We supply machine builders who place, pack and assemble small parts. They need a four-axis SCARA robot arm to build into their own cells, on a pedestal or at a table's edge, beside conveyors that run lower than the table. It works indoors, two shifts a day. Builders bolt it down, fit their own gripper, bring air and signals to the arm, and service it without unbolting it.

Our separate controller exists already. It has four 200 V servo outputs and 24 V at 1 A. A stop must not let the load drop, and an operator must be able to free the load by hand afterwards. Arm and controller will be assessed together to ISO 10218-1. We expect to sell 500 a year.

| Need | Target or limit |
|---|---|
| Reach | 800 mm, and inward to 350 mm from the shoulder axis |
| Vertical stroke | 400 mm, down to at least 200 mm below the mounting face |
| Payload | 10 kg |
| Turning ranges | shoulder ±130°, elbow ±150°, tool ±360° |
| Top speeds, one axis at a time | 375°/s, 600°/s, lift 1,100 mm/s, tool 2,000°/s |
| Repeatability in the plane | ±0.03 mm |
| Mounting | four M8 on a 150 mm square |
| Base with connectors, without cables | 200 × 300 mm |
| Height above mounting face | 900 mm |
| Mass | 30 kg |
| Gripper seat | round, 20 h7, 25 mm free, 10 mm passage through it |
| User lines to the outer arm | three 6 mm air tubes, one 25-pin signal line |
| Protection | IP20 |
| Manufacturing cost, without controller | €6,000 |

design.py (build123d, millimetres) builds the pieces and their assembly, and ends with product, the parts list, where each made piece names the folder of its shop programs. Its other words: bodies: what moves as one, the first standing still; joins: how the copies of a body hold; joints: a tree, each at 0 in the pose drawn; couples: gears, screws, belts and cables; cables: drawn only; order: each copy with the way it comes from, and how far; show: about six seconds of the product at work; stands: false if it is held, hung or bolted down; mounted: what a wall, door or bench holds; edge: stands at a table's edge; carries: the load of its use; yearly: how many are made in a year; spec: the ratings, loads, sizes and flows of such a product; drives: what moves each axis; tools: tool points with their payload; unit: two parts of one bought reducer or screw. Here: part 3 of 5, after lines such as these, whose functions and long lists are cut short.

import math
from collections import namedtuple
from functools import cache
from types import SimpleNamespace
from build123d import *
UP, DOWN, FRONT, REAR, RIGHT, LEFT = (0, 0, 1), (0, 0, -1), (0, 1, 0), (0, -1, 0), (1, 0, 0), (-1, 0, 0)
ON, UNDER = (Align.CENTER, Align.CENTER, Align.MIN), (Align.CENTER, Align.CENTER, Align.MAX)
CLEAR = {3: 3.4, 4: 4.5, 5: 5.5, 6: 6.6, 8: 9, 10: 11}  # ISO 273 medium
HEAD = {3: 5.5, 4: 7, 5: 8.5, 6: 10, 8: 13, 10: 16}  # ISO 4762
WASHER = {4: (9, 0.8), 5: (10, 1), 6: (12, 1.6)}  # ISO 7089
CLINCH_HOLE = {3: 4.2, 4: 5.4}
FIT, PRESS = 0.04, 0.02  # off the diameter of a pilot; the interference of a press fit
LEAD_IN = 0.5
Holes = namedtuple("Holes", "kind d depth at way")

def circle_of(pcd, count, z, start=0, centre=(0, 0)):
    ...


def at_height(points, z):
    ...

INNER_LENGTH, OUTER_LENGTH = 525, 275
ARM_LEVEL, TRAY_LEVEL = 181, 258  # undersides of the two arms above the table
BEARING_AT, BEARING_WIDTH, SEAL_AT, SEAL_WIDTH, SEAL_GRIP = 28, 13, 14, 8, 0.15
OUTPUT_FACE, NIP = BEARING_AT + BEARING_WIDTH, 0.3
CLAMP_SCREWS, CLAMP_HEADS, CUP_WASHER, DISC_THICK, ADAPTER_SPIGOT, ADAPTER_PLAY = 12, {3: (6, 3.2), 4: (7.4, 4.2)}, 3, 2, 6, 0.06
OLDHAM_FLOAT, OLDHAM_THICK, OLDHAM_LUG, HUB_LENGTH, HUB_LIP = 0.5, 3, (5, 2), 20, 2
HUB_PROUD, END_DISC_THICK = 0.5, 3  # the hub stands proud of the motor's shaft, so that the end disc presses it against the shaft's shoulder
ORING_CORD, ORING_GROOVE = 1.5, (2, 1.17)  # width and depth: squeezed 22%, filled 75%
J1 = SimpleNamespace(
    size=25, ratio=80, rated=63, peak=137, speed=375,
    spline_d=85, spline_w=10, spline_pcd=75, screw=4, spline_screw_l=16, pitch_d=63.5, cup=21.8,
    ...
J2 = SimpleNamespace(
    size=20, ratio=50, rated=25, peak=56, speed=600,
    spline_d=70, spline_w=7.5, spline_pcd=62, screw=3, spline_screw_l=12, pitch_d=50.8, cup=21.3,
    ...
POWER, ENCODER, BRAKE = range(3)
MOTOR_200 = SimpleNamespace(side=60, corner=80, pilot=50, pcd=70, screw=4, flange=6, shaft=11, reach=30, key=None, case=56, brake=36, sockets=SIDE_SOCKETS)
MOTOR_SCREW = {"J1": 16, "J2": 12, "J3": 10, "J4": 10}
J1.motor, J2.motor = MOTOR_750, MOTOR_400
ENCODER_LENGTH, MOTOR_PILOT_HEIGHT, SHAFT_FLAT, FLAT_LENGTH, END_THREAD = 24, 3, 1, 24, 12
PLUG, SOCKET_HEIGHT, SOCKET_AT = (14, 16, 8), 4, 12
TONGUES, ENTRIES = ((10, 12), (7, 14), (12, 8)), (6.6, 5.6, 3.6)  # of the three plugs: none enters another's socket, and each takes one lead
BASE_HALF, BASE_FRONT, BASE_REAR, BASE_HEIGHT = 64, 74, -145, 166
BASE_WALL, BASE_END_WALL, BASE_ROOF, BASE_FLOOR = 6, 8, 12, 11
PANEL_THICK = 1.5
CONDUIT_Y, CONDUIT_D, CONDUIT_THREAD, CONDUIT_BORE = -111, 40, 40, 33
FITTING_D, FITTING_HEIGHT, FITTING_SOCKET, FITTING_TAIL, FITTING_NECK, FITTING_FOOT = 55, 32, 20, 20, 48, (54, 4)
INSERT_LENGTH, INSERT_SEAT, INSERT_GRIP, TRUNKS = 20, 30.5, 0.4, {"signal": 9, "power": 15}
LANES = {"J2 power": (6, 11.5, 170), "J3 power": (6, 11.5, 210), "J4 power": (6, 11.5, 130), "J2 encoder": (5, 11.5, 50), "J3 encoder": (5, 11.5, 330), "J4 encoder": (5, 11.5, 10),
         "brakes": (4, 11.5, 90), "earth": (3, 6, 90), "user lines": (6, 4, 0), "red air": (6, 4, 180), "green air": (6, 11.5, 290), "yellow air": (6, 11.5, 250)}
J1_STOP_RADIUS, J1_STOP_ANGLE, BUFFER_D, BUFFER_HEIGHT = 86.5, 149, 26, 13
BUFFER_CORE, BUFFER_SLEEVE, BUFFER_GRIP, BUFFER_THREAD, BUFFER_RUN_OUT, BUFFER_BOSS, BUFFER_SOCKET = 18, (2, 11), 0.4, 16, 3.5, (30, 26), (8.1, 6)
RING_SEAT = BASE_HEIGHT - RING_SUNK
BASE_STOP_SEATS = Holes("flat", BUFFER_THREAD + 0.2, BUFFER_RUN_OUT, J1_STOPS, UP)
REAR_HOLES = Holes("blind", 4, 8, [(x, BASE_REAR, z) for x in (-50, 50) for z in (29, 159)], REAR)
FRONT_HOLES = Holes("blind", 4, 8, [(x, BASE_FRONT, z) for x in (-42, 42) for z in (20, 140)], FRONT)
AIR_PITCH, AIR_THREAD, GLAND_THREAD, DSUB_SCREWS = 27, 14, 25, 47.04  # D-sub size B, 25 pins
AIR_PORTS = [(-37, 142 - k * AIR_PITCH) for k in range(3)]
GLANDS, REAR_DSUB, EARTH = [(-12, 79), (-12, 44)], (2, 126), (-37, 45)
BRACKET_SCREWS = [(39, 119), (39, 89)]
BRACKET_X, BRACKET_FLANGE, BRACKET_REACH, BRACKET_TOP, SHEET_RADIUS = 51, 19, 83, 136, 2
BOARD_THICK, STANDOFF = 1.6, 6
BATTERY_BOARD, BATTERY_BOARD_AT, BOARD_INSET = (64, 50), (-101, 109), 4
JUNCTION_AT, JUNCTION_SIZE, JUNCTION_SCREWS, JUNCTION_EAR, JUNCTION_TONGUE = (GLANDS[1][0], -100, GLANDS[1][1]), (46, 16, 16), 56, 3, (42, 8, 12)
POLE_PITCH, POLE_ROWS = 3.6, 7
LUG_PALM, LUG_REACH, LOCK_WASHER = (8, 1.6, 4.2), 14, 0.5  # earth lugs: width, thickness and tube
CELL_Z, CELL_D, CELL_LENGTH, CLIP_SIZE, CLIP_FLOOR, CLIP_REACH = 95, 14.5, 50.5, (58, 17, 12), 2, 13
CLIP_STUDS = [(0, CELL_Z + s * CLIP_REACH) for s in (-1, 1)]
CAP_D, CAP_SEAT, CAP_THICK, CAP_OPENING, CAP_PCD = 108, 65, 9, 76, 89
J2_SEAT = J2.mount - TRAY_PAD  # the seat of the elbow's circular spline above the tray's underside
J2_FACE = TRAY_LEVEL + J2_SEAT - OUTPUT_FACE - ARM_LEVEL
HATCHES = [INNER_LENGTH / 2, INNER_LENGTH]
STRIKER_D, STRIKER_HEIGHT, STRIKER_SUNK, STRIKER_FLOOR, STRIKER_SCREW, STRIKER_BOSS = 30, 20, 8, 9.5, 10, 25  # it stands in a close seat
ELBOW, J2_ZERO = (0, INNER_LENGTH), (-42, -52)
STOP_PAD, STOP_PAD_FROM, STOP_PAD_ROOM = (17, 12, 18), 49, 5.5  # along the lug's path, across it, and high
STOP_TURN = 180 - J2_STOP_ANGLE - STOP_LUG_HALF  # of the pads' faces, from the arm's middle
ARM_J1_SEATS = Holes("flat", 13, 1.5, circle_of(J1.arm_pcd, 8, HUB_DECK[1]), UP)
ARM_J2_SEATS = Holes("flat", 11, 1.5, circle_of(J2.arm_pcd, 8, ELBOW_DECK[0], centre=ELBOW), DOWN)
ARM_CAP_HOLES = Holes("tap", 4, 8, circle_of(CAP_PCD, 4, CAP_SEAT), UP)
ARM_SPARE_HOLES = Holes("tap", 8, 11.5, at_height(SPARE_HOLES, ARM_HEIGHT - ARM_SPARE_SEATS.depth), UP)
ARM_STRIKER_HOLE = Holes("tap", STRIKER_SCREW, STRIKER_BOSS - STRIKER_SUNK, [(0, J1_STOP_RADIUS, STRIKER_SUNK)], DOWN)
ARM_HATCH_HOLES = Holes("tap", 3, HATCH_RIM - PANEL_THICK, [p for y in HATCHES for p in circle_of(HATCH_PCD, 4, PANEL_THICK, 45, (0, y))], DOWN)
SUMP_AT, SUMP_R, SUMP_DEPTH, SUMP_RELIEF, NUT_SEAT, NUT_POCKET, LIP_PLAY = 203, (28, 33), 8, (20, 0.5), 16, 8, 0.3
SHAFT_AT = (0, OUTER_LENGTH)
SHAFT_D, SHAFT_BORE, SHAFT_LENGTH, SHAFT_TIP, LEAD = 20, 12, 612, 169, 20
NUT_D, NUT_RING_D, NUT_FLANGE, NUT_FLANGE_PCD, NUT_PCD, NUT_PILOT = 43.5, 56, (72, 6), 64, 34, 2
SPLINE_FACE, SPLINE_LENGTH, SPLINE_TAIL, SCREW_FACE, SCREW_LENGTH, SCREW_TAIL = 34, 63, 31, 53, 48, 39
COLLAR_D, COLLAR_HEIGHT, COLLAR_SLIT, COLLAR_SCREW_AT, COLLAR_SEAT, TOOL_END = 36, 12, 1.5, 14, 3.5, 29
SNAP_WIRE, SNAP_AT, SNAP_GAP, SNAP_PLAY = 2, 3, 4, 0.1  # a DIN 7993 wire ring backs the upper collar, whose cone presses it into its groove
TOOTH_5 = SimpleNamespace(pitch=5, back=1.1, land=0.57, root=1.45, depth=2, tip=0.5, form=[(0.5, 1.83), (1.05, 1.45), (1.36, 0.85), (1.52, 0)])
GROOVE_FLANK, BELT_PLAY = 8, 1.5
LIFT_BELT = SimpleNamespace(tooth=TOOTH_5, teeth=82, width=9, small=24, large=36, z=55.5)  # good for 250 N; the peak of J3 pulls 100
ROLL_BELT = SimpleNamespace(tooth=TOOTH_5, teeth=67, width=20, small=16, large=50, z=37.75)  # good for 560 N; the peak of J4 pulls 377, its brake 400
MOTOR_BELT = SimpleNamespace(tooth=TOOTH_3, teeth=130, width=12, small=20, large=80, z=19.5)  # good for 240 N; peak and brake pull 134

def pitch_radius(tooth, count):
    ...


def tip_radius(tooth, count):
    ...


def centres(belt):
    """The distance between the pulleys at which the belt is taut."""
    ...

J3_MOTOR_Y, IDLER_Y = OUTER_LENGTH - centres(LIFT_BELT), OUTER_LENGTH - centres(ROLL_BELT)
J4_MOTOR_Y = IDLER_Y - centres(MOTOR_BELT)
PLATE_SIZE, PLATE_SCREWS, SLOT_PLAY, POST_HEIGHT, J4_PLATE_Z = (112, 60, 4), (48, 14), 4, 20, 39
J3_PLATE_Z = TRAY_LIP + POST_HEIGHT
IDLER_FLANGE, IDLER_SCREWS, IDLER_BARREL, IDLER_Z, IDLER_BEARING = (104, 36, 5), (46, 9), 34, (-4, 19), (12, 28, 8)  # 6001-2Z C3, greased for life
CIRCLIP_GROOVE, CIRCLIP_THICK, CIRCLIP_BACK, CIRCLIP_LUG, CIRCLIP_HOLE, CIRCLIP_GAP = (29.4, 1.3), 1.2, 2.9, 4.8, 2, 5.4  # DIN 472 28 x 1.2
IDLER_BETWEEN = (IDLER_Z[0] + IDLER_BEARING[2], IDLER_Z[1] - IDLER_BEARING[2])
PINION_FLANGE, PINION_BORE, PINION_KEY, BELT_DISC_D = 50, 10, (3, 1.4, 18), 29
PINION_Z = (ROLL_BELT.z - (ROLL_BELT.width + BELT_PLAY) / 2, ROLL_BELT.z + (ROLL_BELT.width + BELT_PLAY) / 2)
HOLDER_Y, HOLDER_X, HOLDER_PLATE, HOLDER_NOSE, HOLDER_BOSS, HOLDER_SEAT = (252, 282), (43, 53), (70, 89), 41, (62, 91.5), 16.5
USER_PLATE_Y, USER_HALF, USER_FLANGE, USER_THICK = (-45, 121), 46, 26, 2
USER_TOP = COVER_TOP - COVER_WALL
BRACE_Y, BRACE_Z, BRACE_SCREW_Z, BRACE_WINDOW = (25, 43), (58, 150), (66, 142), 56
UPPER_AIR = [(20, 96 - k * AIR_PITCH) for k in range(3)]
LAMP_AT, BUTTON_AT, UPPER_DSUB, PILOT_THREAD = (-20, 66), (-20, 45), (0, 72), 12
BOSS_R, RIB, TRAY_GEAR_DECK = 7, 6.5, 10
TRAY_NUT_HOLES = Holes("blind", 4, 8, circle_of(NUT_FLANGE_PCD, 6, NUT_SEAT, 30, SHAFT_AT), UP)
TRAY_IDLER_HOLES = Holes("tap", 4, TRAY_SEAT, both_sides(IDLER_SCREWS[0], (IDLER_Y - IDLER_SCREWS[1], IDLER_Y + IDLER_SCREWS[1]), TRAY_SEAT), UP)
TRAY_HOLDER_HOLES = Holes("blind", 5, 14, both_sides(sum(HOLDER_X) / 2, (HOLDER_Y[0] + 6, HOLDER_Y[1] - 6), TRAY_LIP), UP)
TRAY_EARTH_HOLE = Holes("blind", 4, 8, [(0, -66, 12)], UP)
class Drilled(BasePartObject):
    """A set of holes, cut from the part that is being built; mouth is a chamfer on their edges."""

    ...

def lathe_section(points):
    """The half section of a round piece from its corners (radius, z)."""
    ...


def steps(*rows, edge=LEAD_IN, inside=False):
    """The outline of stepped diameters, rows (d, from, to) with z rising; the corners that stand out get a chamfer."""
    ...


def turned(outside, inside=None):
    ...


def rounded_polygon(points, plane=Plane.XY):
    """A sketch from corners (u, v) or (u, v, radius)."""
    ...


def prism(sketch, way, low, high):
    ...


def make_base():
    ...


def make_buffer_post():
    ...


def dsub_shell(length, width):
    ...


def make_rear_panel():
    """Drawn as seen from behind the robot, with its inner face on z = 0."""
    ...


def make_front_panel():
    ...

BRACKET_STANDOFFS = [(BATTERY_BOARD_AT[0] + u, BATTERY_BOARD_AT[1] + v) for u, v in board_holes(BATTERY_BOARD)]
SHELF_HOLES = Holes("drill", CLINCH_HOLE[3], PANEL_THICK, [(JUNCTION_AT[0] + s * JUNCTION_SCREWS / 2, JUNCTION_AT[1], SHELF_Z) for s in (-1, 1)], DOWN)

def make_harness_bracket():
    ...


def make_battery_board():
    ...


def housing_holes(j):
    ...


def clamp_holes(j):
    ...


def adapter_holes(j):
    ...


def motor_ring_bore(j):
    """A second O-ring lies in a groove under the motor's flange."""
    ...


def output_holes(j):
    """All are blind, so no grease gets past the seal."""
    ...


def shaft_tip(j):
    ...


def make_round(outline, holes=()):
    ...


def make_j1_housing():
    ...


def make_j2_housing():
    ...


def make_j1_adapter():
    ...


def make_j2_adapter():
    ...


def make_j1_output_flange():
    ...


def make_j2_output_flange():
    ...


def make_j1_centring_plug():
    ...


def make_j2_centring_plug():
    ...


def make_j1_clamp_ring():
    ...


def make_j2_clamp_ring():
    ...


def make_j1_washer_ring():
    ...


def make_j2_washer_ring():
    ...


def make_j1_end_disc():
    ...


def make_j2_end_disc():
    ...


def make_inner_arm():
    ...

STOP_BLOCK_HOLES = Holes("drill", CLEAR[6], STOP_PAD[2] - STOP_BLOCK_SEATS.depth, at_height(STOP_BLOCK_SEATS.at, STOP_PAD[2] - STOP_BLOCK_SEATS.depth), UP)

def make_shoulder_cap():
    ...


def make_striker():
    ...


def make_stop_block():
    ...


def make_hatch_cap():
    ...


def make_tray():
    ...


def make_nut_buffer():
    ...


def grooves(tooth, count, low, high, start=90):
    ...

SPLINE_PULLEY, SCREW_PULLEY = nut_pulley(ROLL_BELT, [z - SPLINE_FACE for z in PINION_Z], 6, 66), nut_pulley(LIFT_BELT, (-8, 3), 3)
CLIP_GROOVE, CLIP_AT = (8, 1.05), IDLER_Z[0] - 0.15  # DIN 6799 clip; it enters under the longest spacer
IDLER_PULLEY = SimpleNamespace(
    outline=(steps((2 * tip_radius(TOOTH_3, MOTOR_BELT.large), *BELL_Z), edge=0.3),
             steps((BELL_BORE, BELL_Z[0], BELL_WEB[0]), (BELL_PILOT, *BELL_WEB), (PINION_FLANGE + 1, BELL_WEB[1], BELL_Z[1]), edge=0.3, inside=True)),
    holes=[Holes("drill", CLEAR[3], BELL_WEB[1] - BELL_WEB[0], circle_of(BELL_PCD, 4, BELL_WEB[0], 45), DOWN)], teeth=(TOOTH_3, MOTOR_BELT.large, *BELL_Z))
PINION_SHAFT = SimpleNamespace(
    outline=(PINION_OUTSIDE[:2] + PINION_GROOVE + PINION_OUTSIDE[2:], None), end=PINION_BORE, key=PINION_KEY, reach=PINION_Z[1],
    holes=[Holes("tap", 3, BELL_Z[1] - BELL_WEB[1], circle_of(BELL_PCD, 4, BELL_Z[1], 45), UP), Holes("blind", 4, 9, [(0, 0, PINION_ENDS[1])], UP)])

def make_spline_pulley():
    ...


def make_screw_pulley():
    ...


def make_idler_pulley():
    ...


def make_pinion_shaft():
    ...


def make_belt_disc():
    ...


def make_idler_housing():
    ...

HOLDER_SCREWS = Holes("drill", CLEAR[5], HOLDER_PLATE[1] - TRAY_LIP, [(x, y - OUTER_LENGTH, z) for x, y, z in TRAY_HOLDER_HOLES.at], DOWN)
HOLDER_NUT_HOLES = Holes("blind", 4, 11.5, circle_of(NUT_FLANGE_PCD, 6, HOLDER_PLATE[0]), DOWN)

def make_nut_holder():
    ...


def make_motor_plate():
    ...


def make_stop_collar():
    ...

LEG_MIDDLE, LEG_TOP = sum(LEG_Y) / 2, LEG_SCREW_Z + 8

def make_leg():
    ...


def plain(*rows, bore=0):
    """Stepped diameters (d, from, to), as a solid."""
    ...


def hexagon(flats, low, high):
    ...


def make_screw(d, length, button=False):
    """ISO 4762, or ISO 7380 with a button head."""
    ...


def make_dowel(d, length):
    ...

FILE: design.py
@cache
def make_washer_screw(d, length):
    """ISO 4762 with a captive ISO 7089 washer."""
    outer, thick = WASHER[d]
    with BuildPart() as screw:
        add(make_screw(d, length).moved(Pos(0, 0, thick)))
        Cylinder(outer / 2, thick, align=ON)
    return screw.part


@cache
def make_clinch_nut(d):
    outer, high = {3: (6.3, 1.5), 4: (7.9, 2)}[d]
    return plain((CLINCH_HOLE[d], -0.9, 0), (outer, 0, high), bore=d)


@cache
def make_nut(thread, flats, high):
    with BuildPart() as nut:
        add(hexagon(flats, 0, high))
        Hole(thread / 2)
    return nut.part


def make_post():
    with BuildPart() as post:
        add(hexagon(8, 0, POST_HEIGHT))
        add(plain((5, -8, 0)))
        add(plain((5, POST_HEIGHT - 10, POST_HEIGHT)), mode=Mode.SUBTRACT)
    return post.part


def make_e_clip():
    with BuildPart() as clip:
        add(plain((16, 0, 1), bore=CLIP_GROOVE[0]))
        Box(10, 6.5, 3, align=(Align.MIN, Align.CENTER, Align.CENTER), mode=Mode.SUBTRACT)
    return clip.part


def make_bore_circlip():
    """As it sits in its groove; it thins toward its lugs."""
    outer = CIRCLIP_GROOVE[0] / 2
    reach, across = outer - CIRCLIP_LUG + CIRCLIP_HOLE, CIRCLIP_GAP / 2 + CIRCLIP_HOLE
    turn = math.asin(across / reach)
    with BuildPart() as ring:
        with BuildSketch() as flat:
            Circle(outer + CIRCLIP_BACK)
            with Locations((0, -0.2 * CIRCLIP_BACK)):
                Circle(outer - 0.8 * CIRCLIP_BACK, mode=Mode.SUBTRACT)
            with Locations(Rot(0, 0, math.degrees(turn)) * Pos(-CIRCLIP_GAP / 4, -outer)):
                Rectangle(2 * CIRCLIP_HOLE + CIRCLIP_GAP / 2, 2 * CIRCLIP_LUG)
            mirror(about=Plane.YZ)
            Circle(outer, mode=Mode.INTERSECT)
            Rectangle(CIRCLIP_GAP, 2 * outer, align=(Align.CENTER, Align.MAX), mode=Mode.SUBTRACT)
            fillet(flat.vertices(), 0.2 * CIRCLIP_BACK)
            with Locations(*[(side * across, -reach * math.cos(turn)) for side in (-1, 1)]):
                Circle(CIRCLIP_HOLE / 2, mode=Mode.SUBTRACT)  # for the pliers
        extrude(amount=CIRCLIP_THICK)
    return ring.part


def make_race(bore, outside):
    return make_round((steps((outside, 0, IDLER_BEARING[2]), edge=0.3), steps((bore, 0, IDLER_BEARING[2]), edge=0.3, inside=True)))


def make_oring(bore, cord=ORING_CORD):
    return Solid.make_torus((bore + cord) / 2, cord / 2)


def oring_bore(j):
    return round(j.spline_d - 2 * ORING_GROOVE[1] - 0.16, 1)


def make_lip_seal(j):
    shaft, bore, w = j.seal[0] / 2 - SEAL_GRIP, j.seal[1] / 2 + SEAL_GRIP, SEAL_WIDTH
    section = [(bore, 0), (bore, w), (shaft + 1, w), (shaft + 0.8, w / 2), (shaft, 0.35 * w), (shaft + 0.8, 0.2 * w), (shaft + 2.5, 0.2 * w), (shaft + 2.5, w - 2), (bore - 1.5, w - 2), (bore - 1.5, 0)]
    return Solid.revolve(lathe_section(section), 360, Axis.Z)


def make_roller_ring(j, outer):
    """A ring of the crossed roller bearing; the rollers are drawn as one ridge on the inner ring."""
    (bore, od), w = j.bearing, BEARING_WIDTH
    p, h, c = (bore + od) / 4 - 0.4, 3.5, w / 2
    if outer:
        section = [(p + 0.25, 0), (od / 2 - 0.6, 0), (od / 2, 0.6), (od / 2, w - 0.6), (od / 2 - 0.6, w), (p + 0.25, w), (p + 0.25, c + h), (p + 0.25 + h, c), (p + 0.25, c - h)]
    else:
        section = [(bore / 2, 0.6), (bore / 2 + 0.6, 0), (p - 0.25, 0), (p - 0.25, c - h), (p, c - h), (p + h, c), (p, c + h), (p - 0.25, c + h), (p - 0.25, w), (bore / 2 + 0.6, w), (bore / 2, w - 0.6)]
    return Solid.revolve(lathe_section(section), 360, Axis.Z)


def make_circular_spline(j):
    """The fine teeth of the strain wave gear are drawn as smooth faces."""
    outline = steps((j.spline_d - FIT / 2, -j.spline_w, 0)), steps((1.002 * j.pitch_d, -j.spline_w, 0), edge=0)
    return make_round(outline, [Holes("drill", CLEAR[j.screw], j.spline_w, circle_of(j.spline_pcd, 12, 0), UP)])


def make_flexspline(j):
    r, t, b, top = 0.4965 * j.pitch_d, 0.012 * j.pitch_d, j.boss_d / 2, j.cup
    outside = [(r, -j.spline_w), (r, 0), (r - t / 2, t), (r - t / 2, top - 4 * t), (r - 4 * t, top - t / 2), (b, top - t / 2), (b, top)]
    inside = [(r - 1.5 * t, -j.spline_w), (r - 1.5 * t, top - 4.5 * t), (r - 4.5 * t, top - 1.5 * t), (b, top - 1.5 * t), (b, top - j.boss_thick), (j.boss_bore / 2, top - j.boss_thick), (j.boss_bore / 2, top)]
    return make_round((outside, inside), [Holes("drill", CLEAR[j.cup_screw], j.boss_thick, circle_of(j.boss_pcd, 8, top, 22.5), UP)])


def oldham_lugs(j, top, turn, play=0.0):
    """Two lugs of the Oldham ring, or with play the slots that they slide in."""
    width, high = OLDHAM_LUG
    ring = plain((j.oldham_d + 2 * play, top - high, top), bore=j.hub_d + 2 * (OLDHAM_FLOAT - play))
    return ring & Rot(0, 0, turn) * Solid.make_box(2 * j.oldham_d, width + play / 10, high, Plane((-j.oldham_d, -(width + play / 10) / 2, top - high)))


def make_wave_generator(j):
    ball, track, w, bore = 0.07 * j.pitch_d, 0.42 * j.pitch_d, j.spline_w, j.hub_d + 2 * OLDHAM_FLOAT
    with BuildPart() as plug:
        add(plain((0.95 * j.pitch_d, -w, 0), bore=bore))
        add(plain((2 * track + 0.8 * ball, -w, -w / 2), bore=2 * track - 0.8 * ball), mode=Mode.SUBTRACT)
        with Locations(*circle_of(2 * track, 23, -w / 2)):
            Sphere(ball / 2)
        add(plain((bore + 2 * HUB_LIP, HUB_PROUD - HUB_LIP, 0)), mode=Mode.SUBTRACT)
        add(oldham_lugs(j, OLDHAM_LUG[1] - w, 0, OLDHAM_FLOAT), mode=Mode.SUBTRACT)
    return plug.part


def make_oldham_ring(j):
    low, high = -j.spline_w - OLDHAM_THICK, -j.spline_w
    with BuildPart() as ring:
        add(plain((j.oldham_d, low, high), bore=j.hub_d + 2 * OLDHAM_FLOAT))
        add([oldham_lugs(j, high + OLDHAM_LUG[1], 0), oldham_lugs(j, low, 90)])
    return ring.part


def make_hub(j):
    """The snap ring that keeps the wave generator on it is drawn as a lip"""
    (width, depth, _), end, face = j.motor.key, shaft_tip(j) + HUB_PROUD, -j.spline_w - OLDHAM_THICK
    back = face - 2 * OLDHAM_LUG[1]
    with BuildPart() as hub:
        add(plain((j.hub_d, end - HUB_LENGTH, back), (j.oldham_d, back, face), (j.hub_d, face, end - HUB_LIP), (j.hub_d + 2 * HUB_LIP, end - HUB_LIP, end), bore=j.motor.end))
        add(oldham_lugs(j, face, 90, OLDHAM_FLOAT), mode=Mode.SUBTRACT)
        Box(j.motor.end / 2 + depth, width, 4 * HUB_LENGTH, align=(Align.MIN, Align.CENTER, Align.CENTER), mode=Mode.SUBTRACT)  # DIN 6885 keyway
    return hub.part


def motor_section(m):
    """The motor's square, with its corners hollowed for the flange screws."""
    with BuildSketch() as section:
        Rectangle(m.side, m.side)
        with PolarLocations(m.pcd / 2 + 10, 4, 45):
            SlotOverall(20 + HEAD[m.screw] + 2, HEAD[m.screw] + 2, mode=Mode.SUBTRACT)
        Circle(m.corner / 2, mode=Mode.INTERSECT)
    return section.sketch


def socket_place(m, kind):
    """On the motor's side; z looks out of it, and the lead leaves along y."""
    (way, lead), z = map(Vector, m.sockets[kind]), (SOCKET_AT - m.case, -m.case - m.brake - SOCKET_AT, -m.case - SOCKET_AT)[kind]
    return Plane(way * m.side / 2 + Vector(0, 0, z), x_dir=lead.cross(way), z_dir=way).location


def plug_tongue(kind, tight=0.0):
    x, y = (size / 2 + tight for size in TONGUES[kind])
    return prism(rounded_polygon([(-x, -y), (x, -y), (x, y - 3), (x - 3, y), (-x, y)]), UP, 0, SOCKET_HEIGHT)  # the cut corner is its key


def socket(kind):
    return Solid.make_box(*PLUG[:2], SOCKET_HEIGHT + 1, Plane((-PLUG[0] / 2, -PLUG[1] / 2, -1))) - plug_tongue(kind)


def make_plug(kind):
    with BuildPart() as plug:
        add(plug_tongue(kind, PRESS))
        with Locations((0, 0, SOCKET_HEIGHT)):
            Box(*PLUG, align=ON)
        Drilled(Holes("flat", ENTRIES[kind], 5, [(0, PLUG[1] / 2, SOCKET_HEIGHT + PLUG[2] / 2)], FRONT))
    return plug.part


def make_motor_case(m):
    """Flange face on z = 0, the shaft toward +z."""
    with BuildPart() as case:
        with BuildSketch():
            Rectangle(m.side, m.side)
            Circle(m.corner / 2, mode=Mode.INTERSECT)
        extrude(amount=-m.flange)
        add(prism(motor_section(m), UP, -m.case, -m.flange))
        Cylinder((m.pilot - FIT / 2) / 2, MOTOR_PILOT_HEIGHT, align=ON)
        add(socket_place(m, POWER) * socket(POWER))
        add(plain((m.shaft + 0.1, -m.case, 10 - m.case), (m.side / 2 + 1, 10 - m.case, -14), (m.shaft + 0.1, -14, MOTOR_PILOT_HEIGHT)), mode=Mode.SUBTRACT)
        Drilled(Holes("drill", CLEAR[m.screw], m.flange, circle_of(m.pcd, 4, 0, 45), UP))
    return case.part


def make_motor_rotor(m):
    with BuildPart() as rotor:
        add(plain((m.shaft, -m.case - m.brake - 8, 10.1 - m.case), (m.side / 2, 10.1 - m.case, -14.1), (m.shaft, -14.1, m.reach)))
        if m.key:  # a stepped and tapped end, with a DIN 6885 keyway
            add(plain((m.shaft, m.reach + HUB_PROUD - HUB_LENGTH, m.reach), bore=m.end), mode=Mode.SUBTRACT)
            add(key_place(m) * make_key(m), mode=Mode.SUBTRACT)
            add(plain((m.screw, m.reach - END_THREAD, m.reach)), mode=Mode.SUBTRACT)
        else:
            with Locations((m.shaft / 2 - SHAFT_FLAT, 0, m.reach - FLAT_LENGTH)):
                Box(m.shaft, m.shaft, m.reach, align=(Align.MIN, Align.CENTER, Align.MIN), mode=Mode.SUBTRACT)
    return rotor.part


def make_key(m):
    with BuildPart() as key:
        with BuildSketch(Plane.YZ):
            SlotOverall(m.key[2], m.key[0], rotation=90)
        extrude(amount=m.key[0])
    return key.part


def key_place(m):
    return Pos(m.end / 2 + m.key[1] - 0.3 - m.key[0], 0, m.reach - 2 - m.key[2] / 2)


def make_motor_brake(m):
    with BuildPart() as brake:
        add(prism(motor_section(m), UP, -m.case - m.brake, -m.case))
        add(socket_place(m, BRAKE) * socket(BRAKE))
        Hole(m.shaft / 2 + 0.5)
    return brake.part


def make_encoder(m):
    top = -m.case - m.brake
    with BuildPart() as cap:
        add(prism(motor_section(m), UP, top - ENCODER_LENGTH, top))
        add(socket_place(m, ENCODER) * socket(ENCODER))
        add(plain((m.shaft + 1, top - 10, top)), mode=Mode.SUBTRACT)
    return cap.part


def make_motor_pulley(belt):
    """Flanged, with its teeth centred on z = 0, its hub above, and two set screws."""
    p = motor_pulley(belt)
    with BuildPart() as pulley:
        add(plain((p.flange_d, -p.half - 1.2, -p.half), (2 * tip_radius(belt.tooth, belt.small), -p.half, p.half), (p.flange_d, p.half, p.half + 1.2), (p.hub_d, p.half + 1.2, p.half + 9.2), bore=MOTOR_200.shaft))
        add(grooves(belt.tooth, belt.small, -p.half, p.half), mode=Mode.SUBTRACT)
        for way in (LEFT, FRONT):
            Drilled(Holes("drill", 4, p.hub_d / 2 - 2, [(way[0] * p.hub_d / 2, way[1] * p.hub_d / 2, p.screw_z)], way))
    return pulley.part


def make_pinion():
    width, depth, _ = PINION_KEY
    with BuildPart() as pinion:
        add(make_round((steps((2 * tip_radius(TOOTH_5, ROLL_BELT.small), *PINION_Z), edge=0), steps((PINION_BORE, *PINION_Z), inside=True))))
        add(grooves(TOOTH_5, ROLL_BELT.small, *PINION_Z, 90 + 180 / ROLL_BELT.small), mode=Mode.SUBTRACT)
        Box(PINION_BORE / 2 + depth, width, 2 * PINION_Z[1], align=(Align.MIN, Align.CENTER, Align.MIN), mode=Mode.SUBTRACT)
    return pinion.part


def motor_pulley(belt):
    tip, half = 2 * tip_radius(belt.tooth, belt.small), (belt.width + BELT_PLAY) / 2
    return SimpleNamespace(flange_d=round(tip + 5), hub_d=20, half=half, screw_z=half + 5.2)


def make_belt(belt):
    """The large pulley stands on the origin, the small one toward -y."""
    t, span = belt.tooth, centres(belt)
    small, large = pitch_radius(t, belt.small), pitch_radius(t, belt.large)
    lean = math.asin((large - small) / span)
    wrap, run, length = large * (math.pi / 2 + lean), span * math.cos(lean), t.pitch * belt.teeth

    def spot(s, out):  # s along the pitch line from the front of the large pulley
        s = (s + length / 2) % length - length / 2
        side, s = math.copysign(1, s), abs(s)
        turn = s / large if s < wrap else math.pi / 2 + lean + max(s - wrap - run, 0) / small
        along = min(max(s - wrap, 0), run) if s < wrap + run else 0
        r, y = (large, 0) if s < wrap + run else (small, -span)
        return side * ((r + out) * math.sin(turn) + along * math.cos(turn)), y + (r + out) * math.cos(turn) - along * math.sin(turn)

    form = [(-u, depth) for u, depth in t.form[::-1]] + t.form
    teeth = Wire.make_polygon([spot(k * t.pitch + u, -t.land - depth) for k in range(belt.teeth) for u, depth in form])
    a, b, c, d = (spot(s, t.back) for s in (wrap, wrap + run, -wrap - run, -wrap))
    back = Wire([Edge.make_three_point_arc(d, spot(0, t.back), a), Edge.make_line(a, b), Edge.make_three_point_arc(b, spot(length / 2, t.back), c), Edge.make_line(c, d)])
    return prism(Face(back, [teeth]), UP, -belt.width / 2, belt.width / 2)


SPLINE_GROOVES = circle_of(SHAFT_D + 0.8, 2, 0, 65) + circle_of(SHAFT_D + 0.8, 2, 0, 115)  # two pairs, each side of a land


def make_spline_shaft():
    """Hollow, with one right-hand ball track and four straight ones, which run out at both ends; the tool end is 20 h7."""
    r = SHAFT_D / 2
    edge = lambda turn, radius=r: (radius * math.cos(math.radians(turn)), radius * math.sin(math.radians(turn)))
    section = Face(Wire([Edge.make_three_point_arc(edge(28), edge(180), edge(-28)), Edge.make_spline([edge(-28), edge(-14, r - 0.9), edge(0, r - 1.2), edge(14, r - 0.9), edge(28)])]))
    track = Wire([Edge.make_three_point_arc(edge(28), edge(0, r + 1), edge(-28)), section.edges().filter_by(GeomType.BSPLINE)[0]])
    turn = Solid.extrude_linear_with_rotation(Face(track), (0, 0, 0), (0, 0, LEAD / 2), 180)
    with BuildPart() as shaft:
        revolve(turned(steps((SHAFT_D, 0, SHAFT_LENGTH), edge=0.6), steps((SHAFT_BORE, 0, SHAFT_LENGTH), inside=True)), Axis.Z)
        with Locations((0, 0, SHAFT_LENGTH - SNAP_AT)):  # the groove of the wire ring
            Torus(r + SNAP_PLAY, SNAP_WIRE / 2 + SNAP_PLAY, mode=Mode.SUBTRACT)
        with Locations(*SPLINE_GROOVES):
            Cylinder(1.4, SHAFT_LENGTH, align=ON, mode=Mode.SUBTRACT)
        add([Pos(0, 0, 6 + k * LEAD / 2) * Rot(0, 0, 180 * k) * turn for k in range(-1, math.ceil(2 * (SHAFT_LENGTH - 6) / LEAD))], mode=Mode.SUBTRACT)
    return shaft.part


def make_wire_circlip():
    with BuildPart() as ring:
        Torus(SHAFT_D / 2, SNAP_WIRE / 2)
        Box(SHAFT_D, SNAP_GAP, 2 * SNAP_WIRE, align=(Align.MIN, Align.CENTER, Align.CENTER), mode=Mode.SUBTRACT)
    return ring.part


def nut_body(length, tail_d):
    r, rows = NUT_D / 2, []
    for z in (-27, -16):
        rows += [(r, z - 2), (r + 2, z), (r, z + 2)]
    return [(tail_d / 2, -length), (tail_d / 2, -35), (r, -35), *rows, (r, -LEAD_IN), (r - LEAD_IN, 0)], rows


def make_nut_body(length, tail_d, splined):
    with BuildPart() as nut:
        revolve(turned(nut_body(length, tail_d)[0], [(SHAFT_D / 2 + 0.03, -length), (SHAFT_D / 2 + 0.03, 0)]), Axis.Z)
        if splined:  # its four ball rows
            with Locations(*at_height(SPLINE_GROOVES, -6)):
                Cylinder(1.37, length - 12, align=UNDER)
        Drilled(Holes("flat", 4, 8, circle_of(NUT_PCD, 6, 0), UP))
    return nut.part


def make_nut_ring(flange_at):
    race = [(r + 0.05, z) for r, z in nut_body(0, 0)[1]]
    top, under, low = -flange_at, -flange_at - NUT_FLANGE[1], -33
    outline = steps((NUT_RING_D - FIT / 2, low, under), (NUT_FLANGE[0], under, top)), [(race[0][0], low), *race, (race[0][0], top)]
    return make_round(outline, [Holes("drill", CLEAR[4], NUT_FLANGE[1], circle_of(NUT_FLANGE_PCD, 6, top), UP)])

def make_conduit_fitting():
    """The thread is M40 x 1.5."""
    r, h, seat = FITTING_D / 2, FITTING_HEIGHT, FITTING_HEIGHT - FITTING_SOCKET - INSERT_LENGTH  # its ribbed cap swivels, but is drawn in one with the body
    bores = (INSERT_SEAT, -FITTING_TAIL, seat), (CONDUIT_BORE, seat, h - FITTING_SOCKET), (CONDUIT_D + 0.4, h - FITTING_SOCKET, h)
    outside = [(CONDUIT_THREAD / 2, -FITTING_TAIL), (CONDUIT_THREAD / 2, 0), (FITTING_NECK / 2, 0), (FITTING_NECK / 2, 7.5), (r, 7.5), (r, h - 3), (r - 1, h - 1), (r - 3, h)]
    with BuildPart() as fitting:
        revolve(turned(outside, steps(*bores, inside=True)), Axis.Z)
        add(make_nut(CONDUIT_THREAD, *FITTING_FOOT))
        with Locations(*circle_of(FITTING_D + 0.6, 36, 7)):
            Cylinder(1.2, h - 11, align=ON, mode=Mode.SUBTRACT)
    return fitting.part


def lane_place(name):
    _, radius, turn = LANES[name]
    return round(radius * math.cos(math.radians(turn)), 1), round(radius * math.sin(math.radians(turn)), 1)


def make_relief_insert():
    """A rubber plug that grips each cable and closes the fitting."""
    with BuildPart() as insert:
        with BuildSketch():
            Circle((CONDUIT_BORE + INSERT_GRIP) / 2)
            for name, (d, *_) in LANES.items():  # the slits through which the cables are laid in are left out
                with Locations(lane_place(name)):
                    Circle(d / 2, mode=Mode.SUBTRACT)
        extrude(amount=INSERT_LENGTH / 2, both=True)
    return insert.part


def make_earth_lug():
    """A tubular lug for M4; the wire leaves along x."""
    width, thick, tube = LUG_PALM
    with BuildPart() as lug:
        Cylinder(width / 2, thick, align=ON)
        Box(LUG_REACH / 2 + 1, tube - 1, thick, align=(Align.MIN, Align.CENTER, Align.MIN))
        with BuildSketch(Plane.YZ.offset(LUG_REACH)):
            with Locations((0, tube / 2)):
                Circle(tube / 2)
                Circle(tube / 2 - 0.8, mode=Mode.SUBTRACT)
        extrude(amount=-LUG_REACH / 2)
        Hole(2.15)
    return lug.part


def make_gland(cable_d):
    """Drawn tightened on its cable."""
    with BuildPart() as gland:
        revolve(turned([(GLAND_THREAD / 2, -10), (GLAND_THREAD / 2, 11), (14, 11), (14, 26), (13.2, 30), (11.5, 33), (9, 35)], [(8.5, -10), (8.5, 25), (cable_d / 2, 27), (cable_d / 2, 35)]), Axis.Z)
        for low, high in ((0, 5), (11, 25)):
            add(make_nut(17, 29, high - low).moved(Pos(0, 0, low)))
    return gland.part


AIR_TAIL, AIR_HEIGHT = 16, 12


def make_air_fitting():
    with BuildPart() as fitting:
        add(plain((AIR_THREAD, -AIR_TAIL, AIR_HEIGHT), bore=6.2))
        add(make_nut(6.2, 17, 3))
        add(plain((9, AIR_HEIGHT - 4, AIR_HEIGHT - 2.5), (8, AIR_HEIGHT - 2.5, AIR_HEIGHT)), mode=Mode.SUBTRACT)
    return fitting.part


def make_release_ring():
    return plain((9, AIR_HEIGHT - 4, AIR_HEIGHT - 2.5), (8, AIR_HEIGHT - 2.5, AIR_HEIGHT + 1.5), (13, AIR_HEIGHT + 1.5, AIR_HEIGHT + 4), bore=6.2)


def make_dsub():
    """Its flange lies behind the panel, under z = 0."""
    with BuildPart() as plug:
        with BuildSketch():
            RectangleRounded(12.5, 53, 1)
        extrude(amount=-1)
        add(prism(dsub_shell(38.4, 8.3), UP, 0, 6))
        add(prism(dsub_shell(40, 10.5), UP, -11, -1))
        with Locations((-1.4, 0, 6)):
            with GridLocations(0, 2.77, 1, 13):
                Cylinder(0.5, 4, align=UNDER, mode=Mode.SUBTRACT)
        with Locations((1.4, 0, 6)):
            with GridLocations(0, 2.77, 1, 12):
                Cylinder(0.5, 4, align=UNDER, mode=Mode.SUBTRACT)
        with GridLocations(0, DSUB_SCREWS, 1, 2):
            Cylinder(2.7, 5, align=UNDER)
            Hole(1.5)
    return plug.part


def make_jack_screw():
    with BuildPart() as screw:
        add(hexagon(4.75, 0, 4.5))
        add(plain((3, -6, 0)))
        add(plain((2.8, 1, 4.5)), mode=Mode.SUBTRACT)
    return screw.part


def make_pilot_body(bezel_d, bezel_h):
    return plain((9, -24, -14), (PILOT_THREAD, -14, 0), (bezel_d, 0, bezel_h))


def make_pilot_cap(d, low, high):
    return make_round((steps((d, low, high), edge=0.8)[1:], None))


def make_cell():
    """Size AA, with its plus toward +z."""
    return plain((CELL_D, -CELL_LENGTH / 2, CELL_LENGTH / 2 - 1), (5.5, CELL_LENGTH / 2 - 1, CELL_LENGTH / 2))


def make_cell_clip():
    """An open tray with two ears; the cell snaps in along x, between its sprung contacts."""
    length, width, height = CLIP_SIZE
    axis = Pos(0, 0, CLIP_FLOOR + CELL_D / 2) * Rot(0, 90, 0)
    with BuildPart() as clip:
        Box(length, width, height, align=ON)
        Box(9, 2 * CLIP_REACH + 8, CLIP_FLOOR, align=ON)
        add(axis * plain((CELL_D, 1.5 - length / 2, length / 2 - 1.5)), mode=Mode.SUBTRACT)
        with Locations((0, 0, CLIP_FLOOR + CELL_D / 4)):  # room for fingers
            Box(length / 2, width, height, align=ON, mode=Mode.SUBTRACT)
        add([axis * plain((5, *sorted((s * CELL_LENGTH / 2, s * (length / 2 - 1))))) for s in (-1, 1)])
        with GridLocations(0, 2 * CLIP_REACH, 1, 2):
            Hole(CLEAR[3] / 2)
    return clip.part


def make_stud(d, length):
    return make_round(([(d / 2, 0), (d / 2, length - 0.12 * d), (0.38 * d, length)], None))


def junction_tongue(tight=0.0):
    x, length, z = JUNCTION_TONGUE[0] / 2 + tight, JUNCTION_TONGUE[1], JUNCTION_TONGUE[2] / 2 + tight
    section = rounded_polygon([(-x, -z), (x, -z), (x, z - 2), (x - 2, z), (-x, z)], Plane.XZ)  # the cut corner is its key
    return prism(section, FRONT, JUNCTION_SIZE[1] / 2 - length, JUNCTION_SIZE[1] / 2)


def wire_entries(y):
    """Two rows of twelve, in the face at y."""
    with BuildPart() as entries:
        with BuildSketch(Plane.XZ.offset(-y)):
            with GridLocations(POLE_PITCH, POLE_ROWS, 12, 2):
                Rectangle(2.6, 4)
        extrude(amount=3, both=True)
    return entries.part


def make_junction():
    """The half of the 24-pole connector that takes the trunk, from the rear; it has two ears."""
    with BuildPart() as half:
        Box(*JUNCTION_SIZE)
        with Locations((0, 0, JUNCTION_SIZE[2] / 2)):
            Box(JUNCTION_SCREWS + 8, 9, JUNCTION_EAR, align=UNDER)
            with GridLocations(JUNCTION_SCREWS, 0, 2, 1):
                Hole(CLEAR[3] / 2)
        add([junction_tongue(), wire_entries(-JUNCTION_SIZE[1] / 2)], mode=Mode.SUBTRACT)
    return half.part


def make_harness_plug():
    """The half that takes the harness, from the front."""
    with BuildPart() as half:
        with Locations((0, JUNCTION_SIZE[1], -0.25)):
            Box(JUNCTION_SIZE[0], JUNCTION_SIZE[1], JUNCTION_SIZE[2] - 0.5)
        add(junction_tongue(PRESS))
        add(wire_entries(1.5 * JUNCTION_SIZE[1]), mode=Mode.SUBTRACT)
    return half.part


# ================================================================ places
def facing(point, way):
    return Plane(point, z_dir=way).location


def seated(holes, lift=0.0):
    """A place at each hole, that far out of its mouth, with z looking out."""
    return [facing(Vector(p) + Vector(holes.way) * lift, holes.way) for p in holes.at]


def on_ring(pcd, count, z, start=0, way=UP):
    return [facing(p, way) for p in circle_of(pcd, count, z, start)]


FLIP = Rot(0, 180, 0)
INNER, OUTER = Pos(0, 0, ARM_LEVEL), Pos(0, INNER_LENGTH, TRAY_LEVEL)
REACH = INNER_LENGTH + OUTER_LENGTH
J1.place, J2.place = Pos(0, 0, RING_SEAT - J1.mount), OUTER * Pos(0, 0, J2_SEAT) * FLIP
for j in (J1, J2):
    j.motor_place = j.place * Pos(0, 0, j.foot - j.adapter_t)
J3_PLATE, J4_PLATE = OUTER * Pos(0, J3_MOTOR_Y, J3_PLATE_Z), OUTER * Pos(0, J4_MOTOR_Y, J4_PLATE_Z)
J3_MOTOR, J4_MOTOR = (plate * Pos(0, 0, PLATE_SIZE[2]) * FLIP for plate in (J3_PLATE, J4_PLATE))
J3_PULLEY, J4_PULLEY = OUTER * Pos(0, J3_MOTOR_Y, LIFT_BELT.z), OUTER * Pos(0, J4_MOTOR_Y, MOTOR_BELT.z)
NOSE_AXIS, IDLER = OUTER * Pos(*SHAFT_AT), OUTER * Pos(0, IDLER_Y)
SPLINE_NUT, SCREW_NUT = NOSE_AXIS * Pos(0, 0, SPLINE_FACE), NOSE_AXIS * Pos(0, 0, SCREW_FACE) * FLIP
SPLINE_FLANGE, SCREW_FLANGE = SPLINE_FACE - NUT_SEAT - NUT_FLANGE[1], HOLDER_PLATE[0] - NUT_FLANGE[1] - SCREW_FACE
COLLARS = [Pos(0, REACH, SHAFT_TIP + TOOL_END + COLLAR_HEIGHT) * FLIP, Pos(0, REACH, SHAFT_TIP + SHAFT_LENGTH - COLLAR_HEIGHT)]
STOP_BLOCK = INNER * Pos(*ELBOW, J2_FACE)
STOP_PADS = [STOP_BLOCK * Rot(0, 0, side * STOP_TURN) * Pos(-side * STOP_PAD[0] / 2, -STOP_PAD_FROM - STOP_PAD[1] / 2) for side in (1, -1)]
REAR_INSIDE, FRONT_INSIDE = Plane.XZ.offset(-BASE_REAR).location, Pos(0, BASE_FRONT + PANEL_THICK) * Plane.XZ.location
CLIP = FRONT_INSIDE * Pos(0, CELL_Z, PANEL_THICK)
REAR_FACE, USER_FACE = REAR_INSIDE * Pos(0, 0, PANEL_THICK), OUTER * Pos(0, 0, USER_TOP)
USER_INSIDE = USER_FACE * Pos(0, 0, -USER_THICK)
WEB = Plane((BRACKET_X - PANEL_THICK, 0, 0), x_dir=REAR, z_dir=LEFT).location  # the bracket's inner face; x runs to the rear, y up
on_web = lambda y, z, lift=0.0: WEB * Pos(-y, z, lift)
LEGS = [OUTER * Pos(0, LEG_MIDDLE) * Rot(0, 0, turn) for turn in (0, 180)]
on_leg = lambda u, z, lift=0.0: LEGS[0] * Plane((USER_HALF - lift, u, z), x_dir=REAR, z_dir=LEFT).location
BRACE_SCREWS = [OUTER * facing((w[0] * (USER_HALF + USER_THICK), LEG_MIDDLE, z), w) for w in (RIGHT, LEFT) for z in BRACE_SCREW_Z]
BOARD_LIFT, BRAKE_LIFT = STANDOFF - PANEL_THICK, STANDOFF - USER_THICK
AIR = [REAR_FACE * Pos(*p) for p in AIR_PORTS] + [USER_FACE * Pos(*p) for p in UPPER_AIR]
DSUBS = [REAR_INSIDE * Pos(*REAR_DSUB), USER_INSIDE * Pos(*UPPER_DSUB)]
FITTINGS = [Pos(0, CONDUIT_Y, BASE_HEIGHT), USER_FACE]
EARTHS = [Plane((EARTH[0], BASE_REAR + 2, EARTH[1]), x_dir=UP, z_dir=FRONT).location, Pos(0, CONDUIT_Y, BASE_FLOOR) * Rot(0, 0, 180), OUTER * Pos(TRAY_EARTH_HOLE.at[0])]  # rear panel, base, tray
EARTH_STACK = Pos(0, 0, LUG_PALM[1] + LOCK_WASHER)


def under(place, thick):
    """For a nut behind a wall."""
    return place * Pos(0, 0, -thick) * FLIP


def set_screws(place, belt):
    """One bears on the shaft's flat, the other on its round."""
    z, r = motor_pulley(belt).screw_z, MOTOR_200.shaft / 2
    return [place * facing((SHAFT_FLAT - r - 5, 0, z), LEFT), place * facing((0, r + 5, z), FRONT)]


def flange_screws(place, m):
    return [place * p for p in on_ring(m.pcd, 4, -m.flange, 45, DOWN)]


if __name__ == "__main__":
    screw, button = make_screw, lambda d, length: make_screw(d, length, True)
    plug, encoder_plug, brake_plug, stud, pad = make_plug(POWER), make_plug(ENCODER), make_plug(BRAKE), make_stud(3, 8), Box(*STOP_PAD, align=ON)
    plate, leg, collar, hatch = make_motor_plate(), make_leg(), make_stop_collar(), make_hatch_cap()
    case, rotor, brake, encoder = (make(MOTOR_200) for make in (make_motor_case, make_motor_rotor, make_motor_brake, make_encoder))
    fitting, air, ring, dsub, jack, post = make_conduit_fitting(), make_air_fitting(), make_release_ring(), make_dsub(), make_jack_screw(), make_post()
    buffer_post, buffer, standoff = make_buffer_post(), plain((BUFFER_D, *BUFFER_SLEEVE), bore=BUFFER_CORE - BUFFER_GRIP), plain((CLINCH_HOLE[3], 0, STANDOFF), bore=3)
    insert, lug, lock_washer = make_relief_insert(), make_earth_lug(), plain((8, 0, LOCK_WASHER), bore=4.3)
    inner_race, outer_race = make_race(IDLER_BEARING[0], 17.1), make_race(17.7, IDLER_BEARING[1])
    races, circlip = [IDLER * Pos(0, 0, z) for z in (IDLER_Z[0], IDLER_BETWEEN[1])], make_bore_circlip()
    assembly = Compound(children=[
        make_base(),  # Base-1
        *[p * buffer_post for p in seated(BASE_STOP_SEATS)],  # Buffer post
        *[p * buffer for p in seated(BASE_STOP_SEATS)],  # J1 buffer
        FRONT_INSIDE * make_front_panel(),  # Front panel-1
        *[p * screw(4, 8) for p in seated(FRONT_HOLES, PANEL_THICK)],  # Front panel screw
        *[FRONT_INSIDE * Pos(*p) * stud for p in CLIP_STUDS],  # Cell clip stud
        CLIP * make_cell_clip(),  # Cell clip-1
        *[FRONT_INSIDE * Pos(*p, PANEL_THICK + CLIP_FLOOR) * make_nut(3, 5.5, 2.4) for p in CLIP_STUDS],  # Cell clip nut
        CLIP * Pos(0, 0, CLIP_FLOOR + CELL_D / 2) * Rot(0, 90, 0) * make_cell(),  # Backup cell-1
        REAR_INSIDE * make_rear_panel(),  # Rear panel-1
        *[p * button(4, 8) for p in seated(REAR_HOLES, PANEL_THICK)],  # Rear panel screw
        REAR_FACE * Pos(*GLANDS[0]) * make_gland(TRUNKS["signal"]),  # Signal gland-1
        REAR_FACE * Pos(*GLANDS[1]) * make_gland(TRUNKS["power"]),  # Power gland-1
        *[under(REAR_INSIDE * Pos(*p), 0) * make_nut(GLAND_THREAD, 30, 6) for p in GLANDS],  # Gland nut
        *[p * air for p in AIR],  # Air fitting
        *[under(p, t) * make_nut(AIR_THREAD, 17, 4) for p, t in zip(AIR, [PANEL_THICK] * 3 + [USER_THICK] * 3)],  # Air fitting nut
        *[p * ring for p in AIR[0::3]],  # Red release ring
        *[p * ring for p in AIR[1::3]],  # Green release ring
        *[p * ring for p in AIR[2::3]],  # Yellow release ring
        *[p * dsub for p in DSUBS],  # User socket
        *[p * Pos(0, s * DSUB_SCREWS / 2, t) * jack for p, t in zip(DSUBS, (PANEL_THICK, USER_THICK)) for s in (-1, 1)],  # Jack screw
        under(REAR_INSIDE * Pos(*EARTH), 0) * make_clinch_nut(4),  # Earth nut-1
        REAR_FACE * Pos(*EARTH) * button(4, 10),  # Earth screw-1
        *[p * lug for p in EARTHS],  # Earth lug
        *[p * Pos(0, 0, LUG_PALM[1]) * lock_washer for p in EARTHS],  # Earth washer
        EARTHS[0] * EARTH_STACK * make_nut(4, 7, 3.2),  # Earth lug nut-1
        *[p * EARTH_STACK * screw(4, 8) for p in EARTHS[1:]],  # Earth lug screw
        make_harness_bracket(),  # Harness bracket-1
        *[under(REAR_INSIDE * Pos(*p), PANEL_THICK) * make_clinch_nut(4) for p in BRACKET_SCREWS],  # Bracket nut
        *[REAR_FACE * Pos(*p) * button(4, 6) for p in BRACKET_SCREWS],  # Bracket screw
        *[on_web(*p, -PANEL_THICK) * standoff for p in BRACKET_STANDOFFS],  # Battery board standoff
        on_web(*BATTERY_BOARD_AT, BOARD_LIFT) * make_battery_board(),  # Battery board-1
        *[on_web(*p, BOARD_LIFT + BOARD_THICK) * screw(3, 6) for p in BRACKET_STANDOFFS],  # Battery board screw
        *[under(p, PANEL_THICK) * make_clinch_nut(3) for p in seated(SHELF_HOLES)],  # Web nut
        Pos(*JUNCTION_AT) * make_junction(),  # Power connector-1
        Pos(*JUNCTION_AT) * make_harness_plug(),  # Harness plug-1
        *[p * screw(3, 6) for p in seated(SHELF_HOLES, JUNCTION_EAR)],  # Power connector screw
        *[p * fitting for p in FITTINGS],  # Conduit fitting
        *[p * Pos(0, 0, FITTING_HEIGHT - FITTING_SOCKET - INSERT_LENGTH / 2) * Rot(turn, 0, 0) * insert for p, turn in zip(FITTINGS, (0, 180))],  # Strain relief insert
        *[under(p, t) * make_nut(CONDUIT_THREAD, 46, 6) for p, t in zip(FITTINGS, (BASE_ROOF, USER_THICK))],  # Conduit nut
        J1.place * make_j1_housing(),  # J1 housing-1
        J1.place * seated(housing_holes(J1)["dowel"], -6)[0] * make_dowel(J1.dowel, 12),  # J1 housing dowel-1
        J1.place * Pos(0, 0, SEAL_AT) * make_lip_seal(J1),  # J1 lip seal-1
        J1.place * Pos(0, 0, BEARING_AT) * make_roller_ring(J1, True),  # J1 bearing outer ring-1
        J1.place * Pos(0, 0, BEARING_AT) * make_roller_ring(J1, False),  # J1 bearing inner ring-1
        J1.place * Pos(0, 0, OUTPUT_FACE) * make_j1_clamp_ring(),  # J1 clamp ring-1
        *[J1.place * Pos(0, 0, OUTPUT_FACE) * p * screw(J1.screw, J1.clamp_screw_l) for p in seated(clamp_holes(J1)["screws"])],  # J1 clamp screw
        J1.place * make_j1_output_flange(),  # J1 output flange-1
        J1.place * make_j1_centring_plug(),  # J1 centring plug-1
        J1.place * seated(output_holes(J1)[2], -6)[0] * make_dowel(J1.dowel, 12),  # J1 dowel-1
        J1.place * make_flexspline(J1),  # J1 flexspline-1
        J1.place * Pos(0, 0, J1.cup - J1.boss_thick - CUP_WASHER) * make_j1_washer_ring(),  # J1 washer ring-1
        *[J1.place * p * screw(J1.cup_screw, J1.cup_screw_l) for p in on_ring(J1.boss_pcd, 8, J1.cup - J1.boss_thick - CUP_WASHER, 22.5, DOWN)],  # J1 cup screw
        J1.place * make_circular_spline(J1),  # J1 circular spline-1
        *[J1.place * p * screw(J1.screw, J1.spline_screw_l) for p in seated(housing_holes(J1)["circular spline"], J1.spline_w)],  # J1 spline screw
        J1.place * make_j1_adapter(),  # J1 adapter-1
        J1.place * Pos(0, 0, J1.foot + 3) * make_oring(oring_bore(J1)),  # J1 O-ring-1
        J1.motor_place * Pos(0, 0, ORING_GROOVE[1] - ORING_CORD / 2) * make_oring(motor_ring_bore(J1)),  # J1 motor O-ring-1
        *[J1.place * p * screw(J1.screw, J1.adapter_screw_l) for p in seated(adapter_holes(J1)[1])],  # J1 adapter screw
        J1.motor_place * make_motor_case(J1.motor),  # J1 motor-1
        J1.motor_place * make_motor_rotor(J1.motor),  # J1 rotor-1
        J1.motor_place * make_encoder(J1.motor),  # J1 encoder-1
        J1.motor_place * socket_place(J1.motor, POWER) * plug,  # J1 motor plug-1
        J1.motor_place * socket_place(J1.motor, ENCODER) * encoder_plug,  # J1 encoder plug-1
        *[p * screw(J1.motor.screw, MOTOR_SCREW["J1"]) for p in flange_screws(J1.motor_place, J1.motor)],  # J1 motor screw
        J1.motor_place * key_place(J1.motor) * make_key(J1.motor),  # J1 key-1
        J1.place * make_hub(J1),  # J1 hub-1
        J1.place * make_oldham_ring(J1),  # J1 Oldham ring-1
        J1.place * make_wave_generator(J1),  # J1 wave generator-1
        J1.place * Pos(0, 0, shaft_tip(J1) + HUB_PROUD) * make_j1_end_disc(),  # J1 end disc-1
        J1.place * Pos(0, 0, shaft_tip(J1) + HUB_PROUD + END_DISC_THICK) * screw(J1.motor.screw, 12),  # J1 end screw-1
        *[J1.place * p * screw(6, 20) for p in seated(housing_holes(J1)["base screws"])],  # J1 housing screw
        INNER * make_inner_arm(),  # Inner arm-1
        *[INNER * p * make_washer_screw(J1.arm_screw, J1.arm_screw_l) for p in seated(ARM_J1_SEATS, -ARM_J1_SEATS.depth)],  # J1 arm screw
        *[INNER * p * make_washer_screw(J2.arm_screw, J2.arm_screw_l) for p in seated(ARM_J2_SEATS, -ARM_J2_SEATS.depth)],  # J2 arm screw
        INNER * Pos(0, 0, CAP_SEAT) * make_shoulder_cap(),  # Shoulder cap-1
        *[INNER * p * screw(4, 16) for p in seated(ARM_CAP_HOLES, CAP_THICK)],  # Cap screw
        *[INNER * Pos(0, y, 0) * hatch for y in HATCHES],  # Hatch cap
        *[INNER * p * button(3, 8) for p in seated(ARM_HATCH_HOLES, PANEL_THICK)],  # Hatch screw
        INNER * seated(ARM_STRIKER_HOLE)[0] * make_striker(),  # Striker-1
        INNER * seated(ARM_STRIKER_HOLE, STRIKER_FLOOR)[0] * screw(STRIKER_SCREW, 25),  # Striker screw-1
        STOP_BLOCK * make_stop_block(),  # Stop block-1
        *[STOP_BLOCK * p * screw(6, 20) for p in seated(STOP_BLOCK_HOLES)],  # Stop block screw
        *[p * pad for p in STOP_PADS],  # J2 buffer
        *[INNER * p * button(8, 10) for p in seated(ARM_SPARE_HOLES)],  # Blanking screw
        J2.place * make_j2_housing(),  # J2 housing-1
        J2.place * seated(housing_holes(J2)["dowel"], -6)[0] * make_dowel(J2.dowel, 12),  # J2 housing dowel-1
        J2.place * Pos(0, 0, SEAL_AT) * make_lip_seal(J2),  # J2 lip seal-1
        J2.place * Pos(0, 0, BEARING_AT) * make_roller_ring(J2, True),  # J2 bearing outer ring-1
        J2.place * Pos(0, 0, BEARING_AT) * make_roller_ring(J2, False),  # J2 bearing inner ring-1
        J2.place * Pos(0, 0, OUTPUT_FACE) * make_j2_clamp_ring(),  # J2 clamp ring-1
        *[J2.place * Pos(0, 0, OUTPUT_FACE) * p * screw(J2.screw, J2.clamp_screw_l) for p in seated(clamp_holes(J2)["screws"])],  # J2 clamp screw
        J2.place * make_j2_output_flange(),  # J2 output flange-1
        J2.place * make_j2_centring_plug(),  # J2 centring plug-1
        J2.place * seated(output_holes(J2)[2], -6)[0] * make_dowel(J2.dowel, 12),  # J2 dowel-1
        J2.place * make_flexspline(J2),  # J2 flexspline-1
        J2.place * Pos(0, 0, J2.cup - J2.boss_thick - CUP_WASHER) * make_j2_washer_ring(),  # J2 washer ring-1
        *[J2.place * p * screw(J2.cup_screw, J2.cup_screw_l) for p in on_ring(J2.boss_pcd, 8, J2.cup - J2.boss_thick - CUP_WASHER, 22.5, DOWN)],  # J2 cup screw
        J2.place * make_circular_spline(J2),  # J2 circular spline-1
        *[J2.place * p * screw(J2.screw, J2.spline_screw_l) for p in seated(housing_holes(J2)["circular spline"], J2.spline_w)],  # J2 spline screw
        J2.place * make_j2_adapter(),  # J2 adapter-1
        J2.place * Pos(0, 0, J2.foot + 3) * make_oring(oring_bore(J2)),  # J2 O-ring-1
        J2.motor_place * Pos(0, 0, ORING_GROOVE[1] - ORING_CORD / 2) * make_oring(motor_ring_bore(J2)),  # J2 motor O-ring-1
        *[J2.place * p * screw(J2.screw, J2.adapter_screw_l) for p in seated(adapter_holes(J2)[1])],  # J2 adapter screw
        J2.motor_place * make_motor_case(J2.motor),  # J2 motor-1
        J2.motor_place * make_motor_rotor(J2.motor),  # J2 rotor-1
        J2.motor_place * make_encoder(J2.motor),  # J2 encoder-1
        J2.motor_place * socket_place(J2.motor, POWER) * plug,  # J2 motor plug-1
        J2.motor_place * socket_place(J2.motor, ENCODER) * encoder_plug,  # J2 encoder plug-1
        *[p * screw(J2.motor.screw, MOTOR_SCREW["J2"]) for p in flange_screws(J2.motor_place, J2.motor)],  # J2 motor screw
        J2.motor_place * key_place(J2.motor) * make_key(J2.motor),  # J2 key-1
        J2.place * make_hub(J2),  # J2 hub-1
        J2.place * make_oldham_ring(J2),  # J2 Oldham ring-1
        J2.place * make_wave_generator(J2),  # J2 wave generator-1
        J2.place * Pos(0, 0, shaft_tip(J2) + HUB_PROUD) * make_j2_end_disc(),  # J2 end disc-1
        J2.place * Pos(0, 0, shaft_tip(J2) + HUB_PROUD + END_DISC_THICK) * screw(J2.motor.screw, 12),  # J2 end screw-1
        *[OUTER * p * screw(5, 20) for p in on_ring(J2.mount_pcd, 8, TRAY_GEAR_DECK)],  # J2 housing screw
        OUTER * make_tray(),  # Tray-1
        SPLINE_NUT * Rot(0, 0, 30) * make_nut_ring(SPLINE_FLANGE),  # Spline nut ring-1
        SPLINE_NUT * make_nut_body(SPLINE_LENGTH, SPLINE_TAIL, True),  # Spline nut-1
        SPLINE_NUT * Pos(0, 0, -SPLINE_LENGTH) * make_nut_buffer(),  # Nut buffer-1
        *[OUTER * p * screw(4, 12) for p in seated(TRAY_NUT_HOLES, NUT_FLANGE[1])],  # Spline ring screw
        SPLINE_NUT * make_spline_pulley(),  # Spline pulley-1
        *[SPLINE_NUT * p * screw(4, 12) for p in seated(SPLINE_PULLEY.holes[0])],  # Spline pulley screw
        IDLER * make_idler_housing(),  # Idler housing-1
        *[OUTER * p * make_washer_screw(4, 12) for p in seated(TRAY_IDLER_HOLES, IDLER_FLANGE[2])],  # Idler screw
        *[IDLER * Pos(0, 0, z) * circlip for z in (IDLER_BETWEEN[0], IDLER_BETWEEN[1] - CIRCLIP_THICK)],  # Idler circlip
        *[p * outer_race for p in races],  # Idler bearing outer ring
        *[p * inner_race for p in races],  # Idler bearing inner ring
        IDLER * plain((16, *IDLER_BETWEEN), bore=IDLER_BEARING[0] + 0.2),  # Bearing spacer-1
        IDLER * make_pinion_shaft(),  # Pinion shaft-1
        IDLER * Pos(0, 0, CLIP_AT - 1) * make_e_clip(),  # Pinion clip-1
        IDLER * make_idler_pulley(),  # Idler pulley-1
        *[IDLER * p * screw(3, 6) for p in seated(IDLER_PULLEY.holes[0])],  # Idler pulley screw
        IDLER * key_place(PINION_SHAFT) * make_key(PINION_SHAFT),  # Pinion key-1
        IDLER * make_pinion(),  # Pinion-1
        IDLER * Pos(0, 0, PINION_Z[1]) * make_belt_disc(),  # Belt disc-1
        IDLER * Pos(0, 0, PINION_Z[1] + DISC_THICK) * screw(4, 10),  # Belt disc screw-1
        IDLER * Pos(0, 0, MOTOR_BELT.z) * make_belt(MOTOR_BELT),  # J4 motor belt-1
        NOSE_AXIS * Pos(0, 0, ROLL_BELT.z) * make_belt(ROLL_BELT),  # J4 nut belt-1
        NOSE_AXIS * Pos(0, 0, LIFT_BELT.z) * make_belt(LIFT_BELT),  # J3 belt-1
        NOSE_AXIS * make_nut_holder(),  # Nut holder-1
        *[OUTER * p * make_washer_screw(5, 50) for p in seated(TRAY_HOLDER_HOLES, HOLDER_SCREWS.depth)],  # Holder screw
        SCREW_NUT * make_nut_ring(SCREW_FLANGE),  # Screw nut ring-1
        SCREW_NUT * make_nut_body(SCREW_LENGTH, SCREW_TAIL, False),  # Screw nut-1
        *[NOSE_AXIS * p * button(4, 16) for p in seated(HOLDER_NUT_HOLES, NUT_FLANGE[1])],  # Screw ring screw
        SCREW_NUT * make_screw_pulley(),  # Screw pulley-1
        *[SCREW_NUT * p * screw(4, 10) for p in seated(SCREW_PULLEY.holes[0])],  # Screw pulley screw
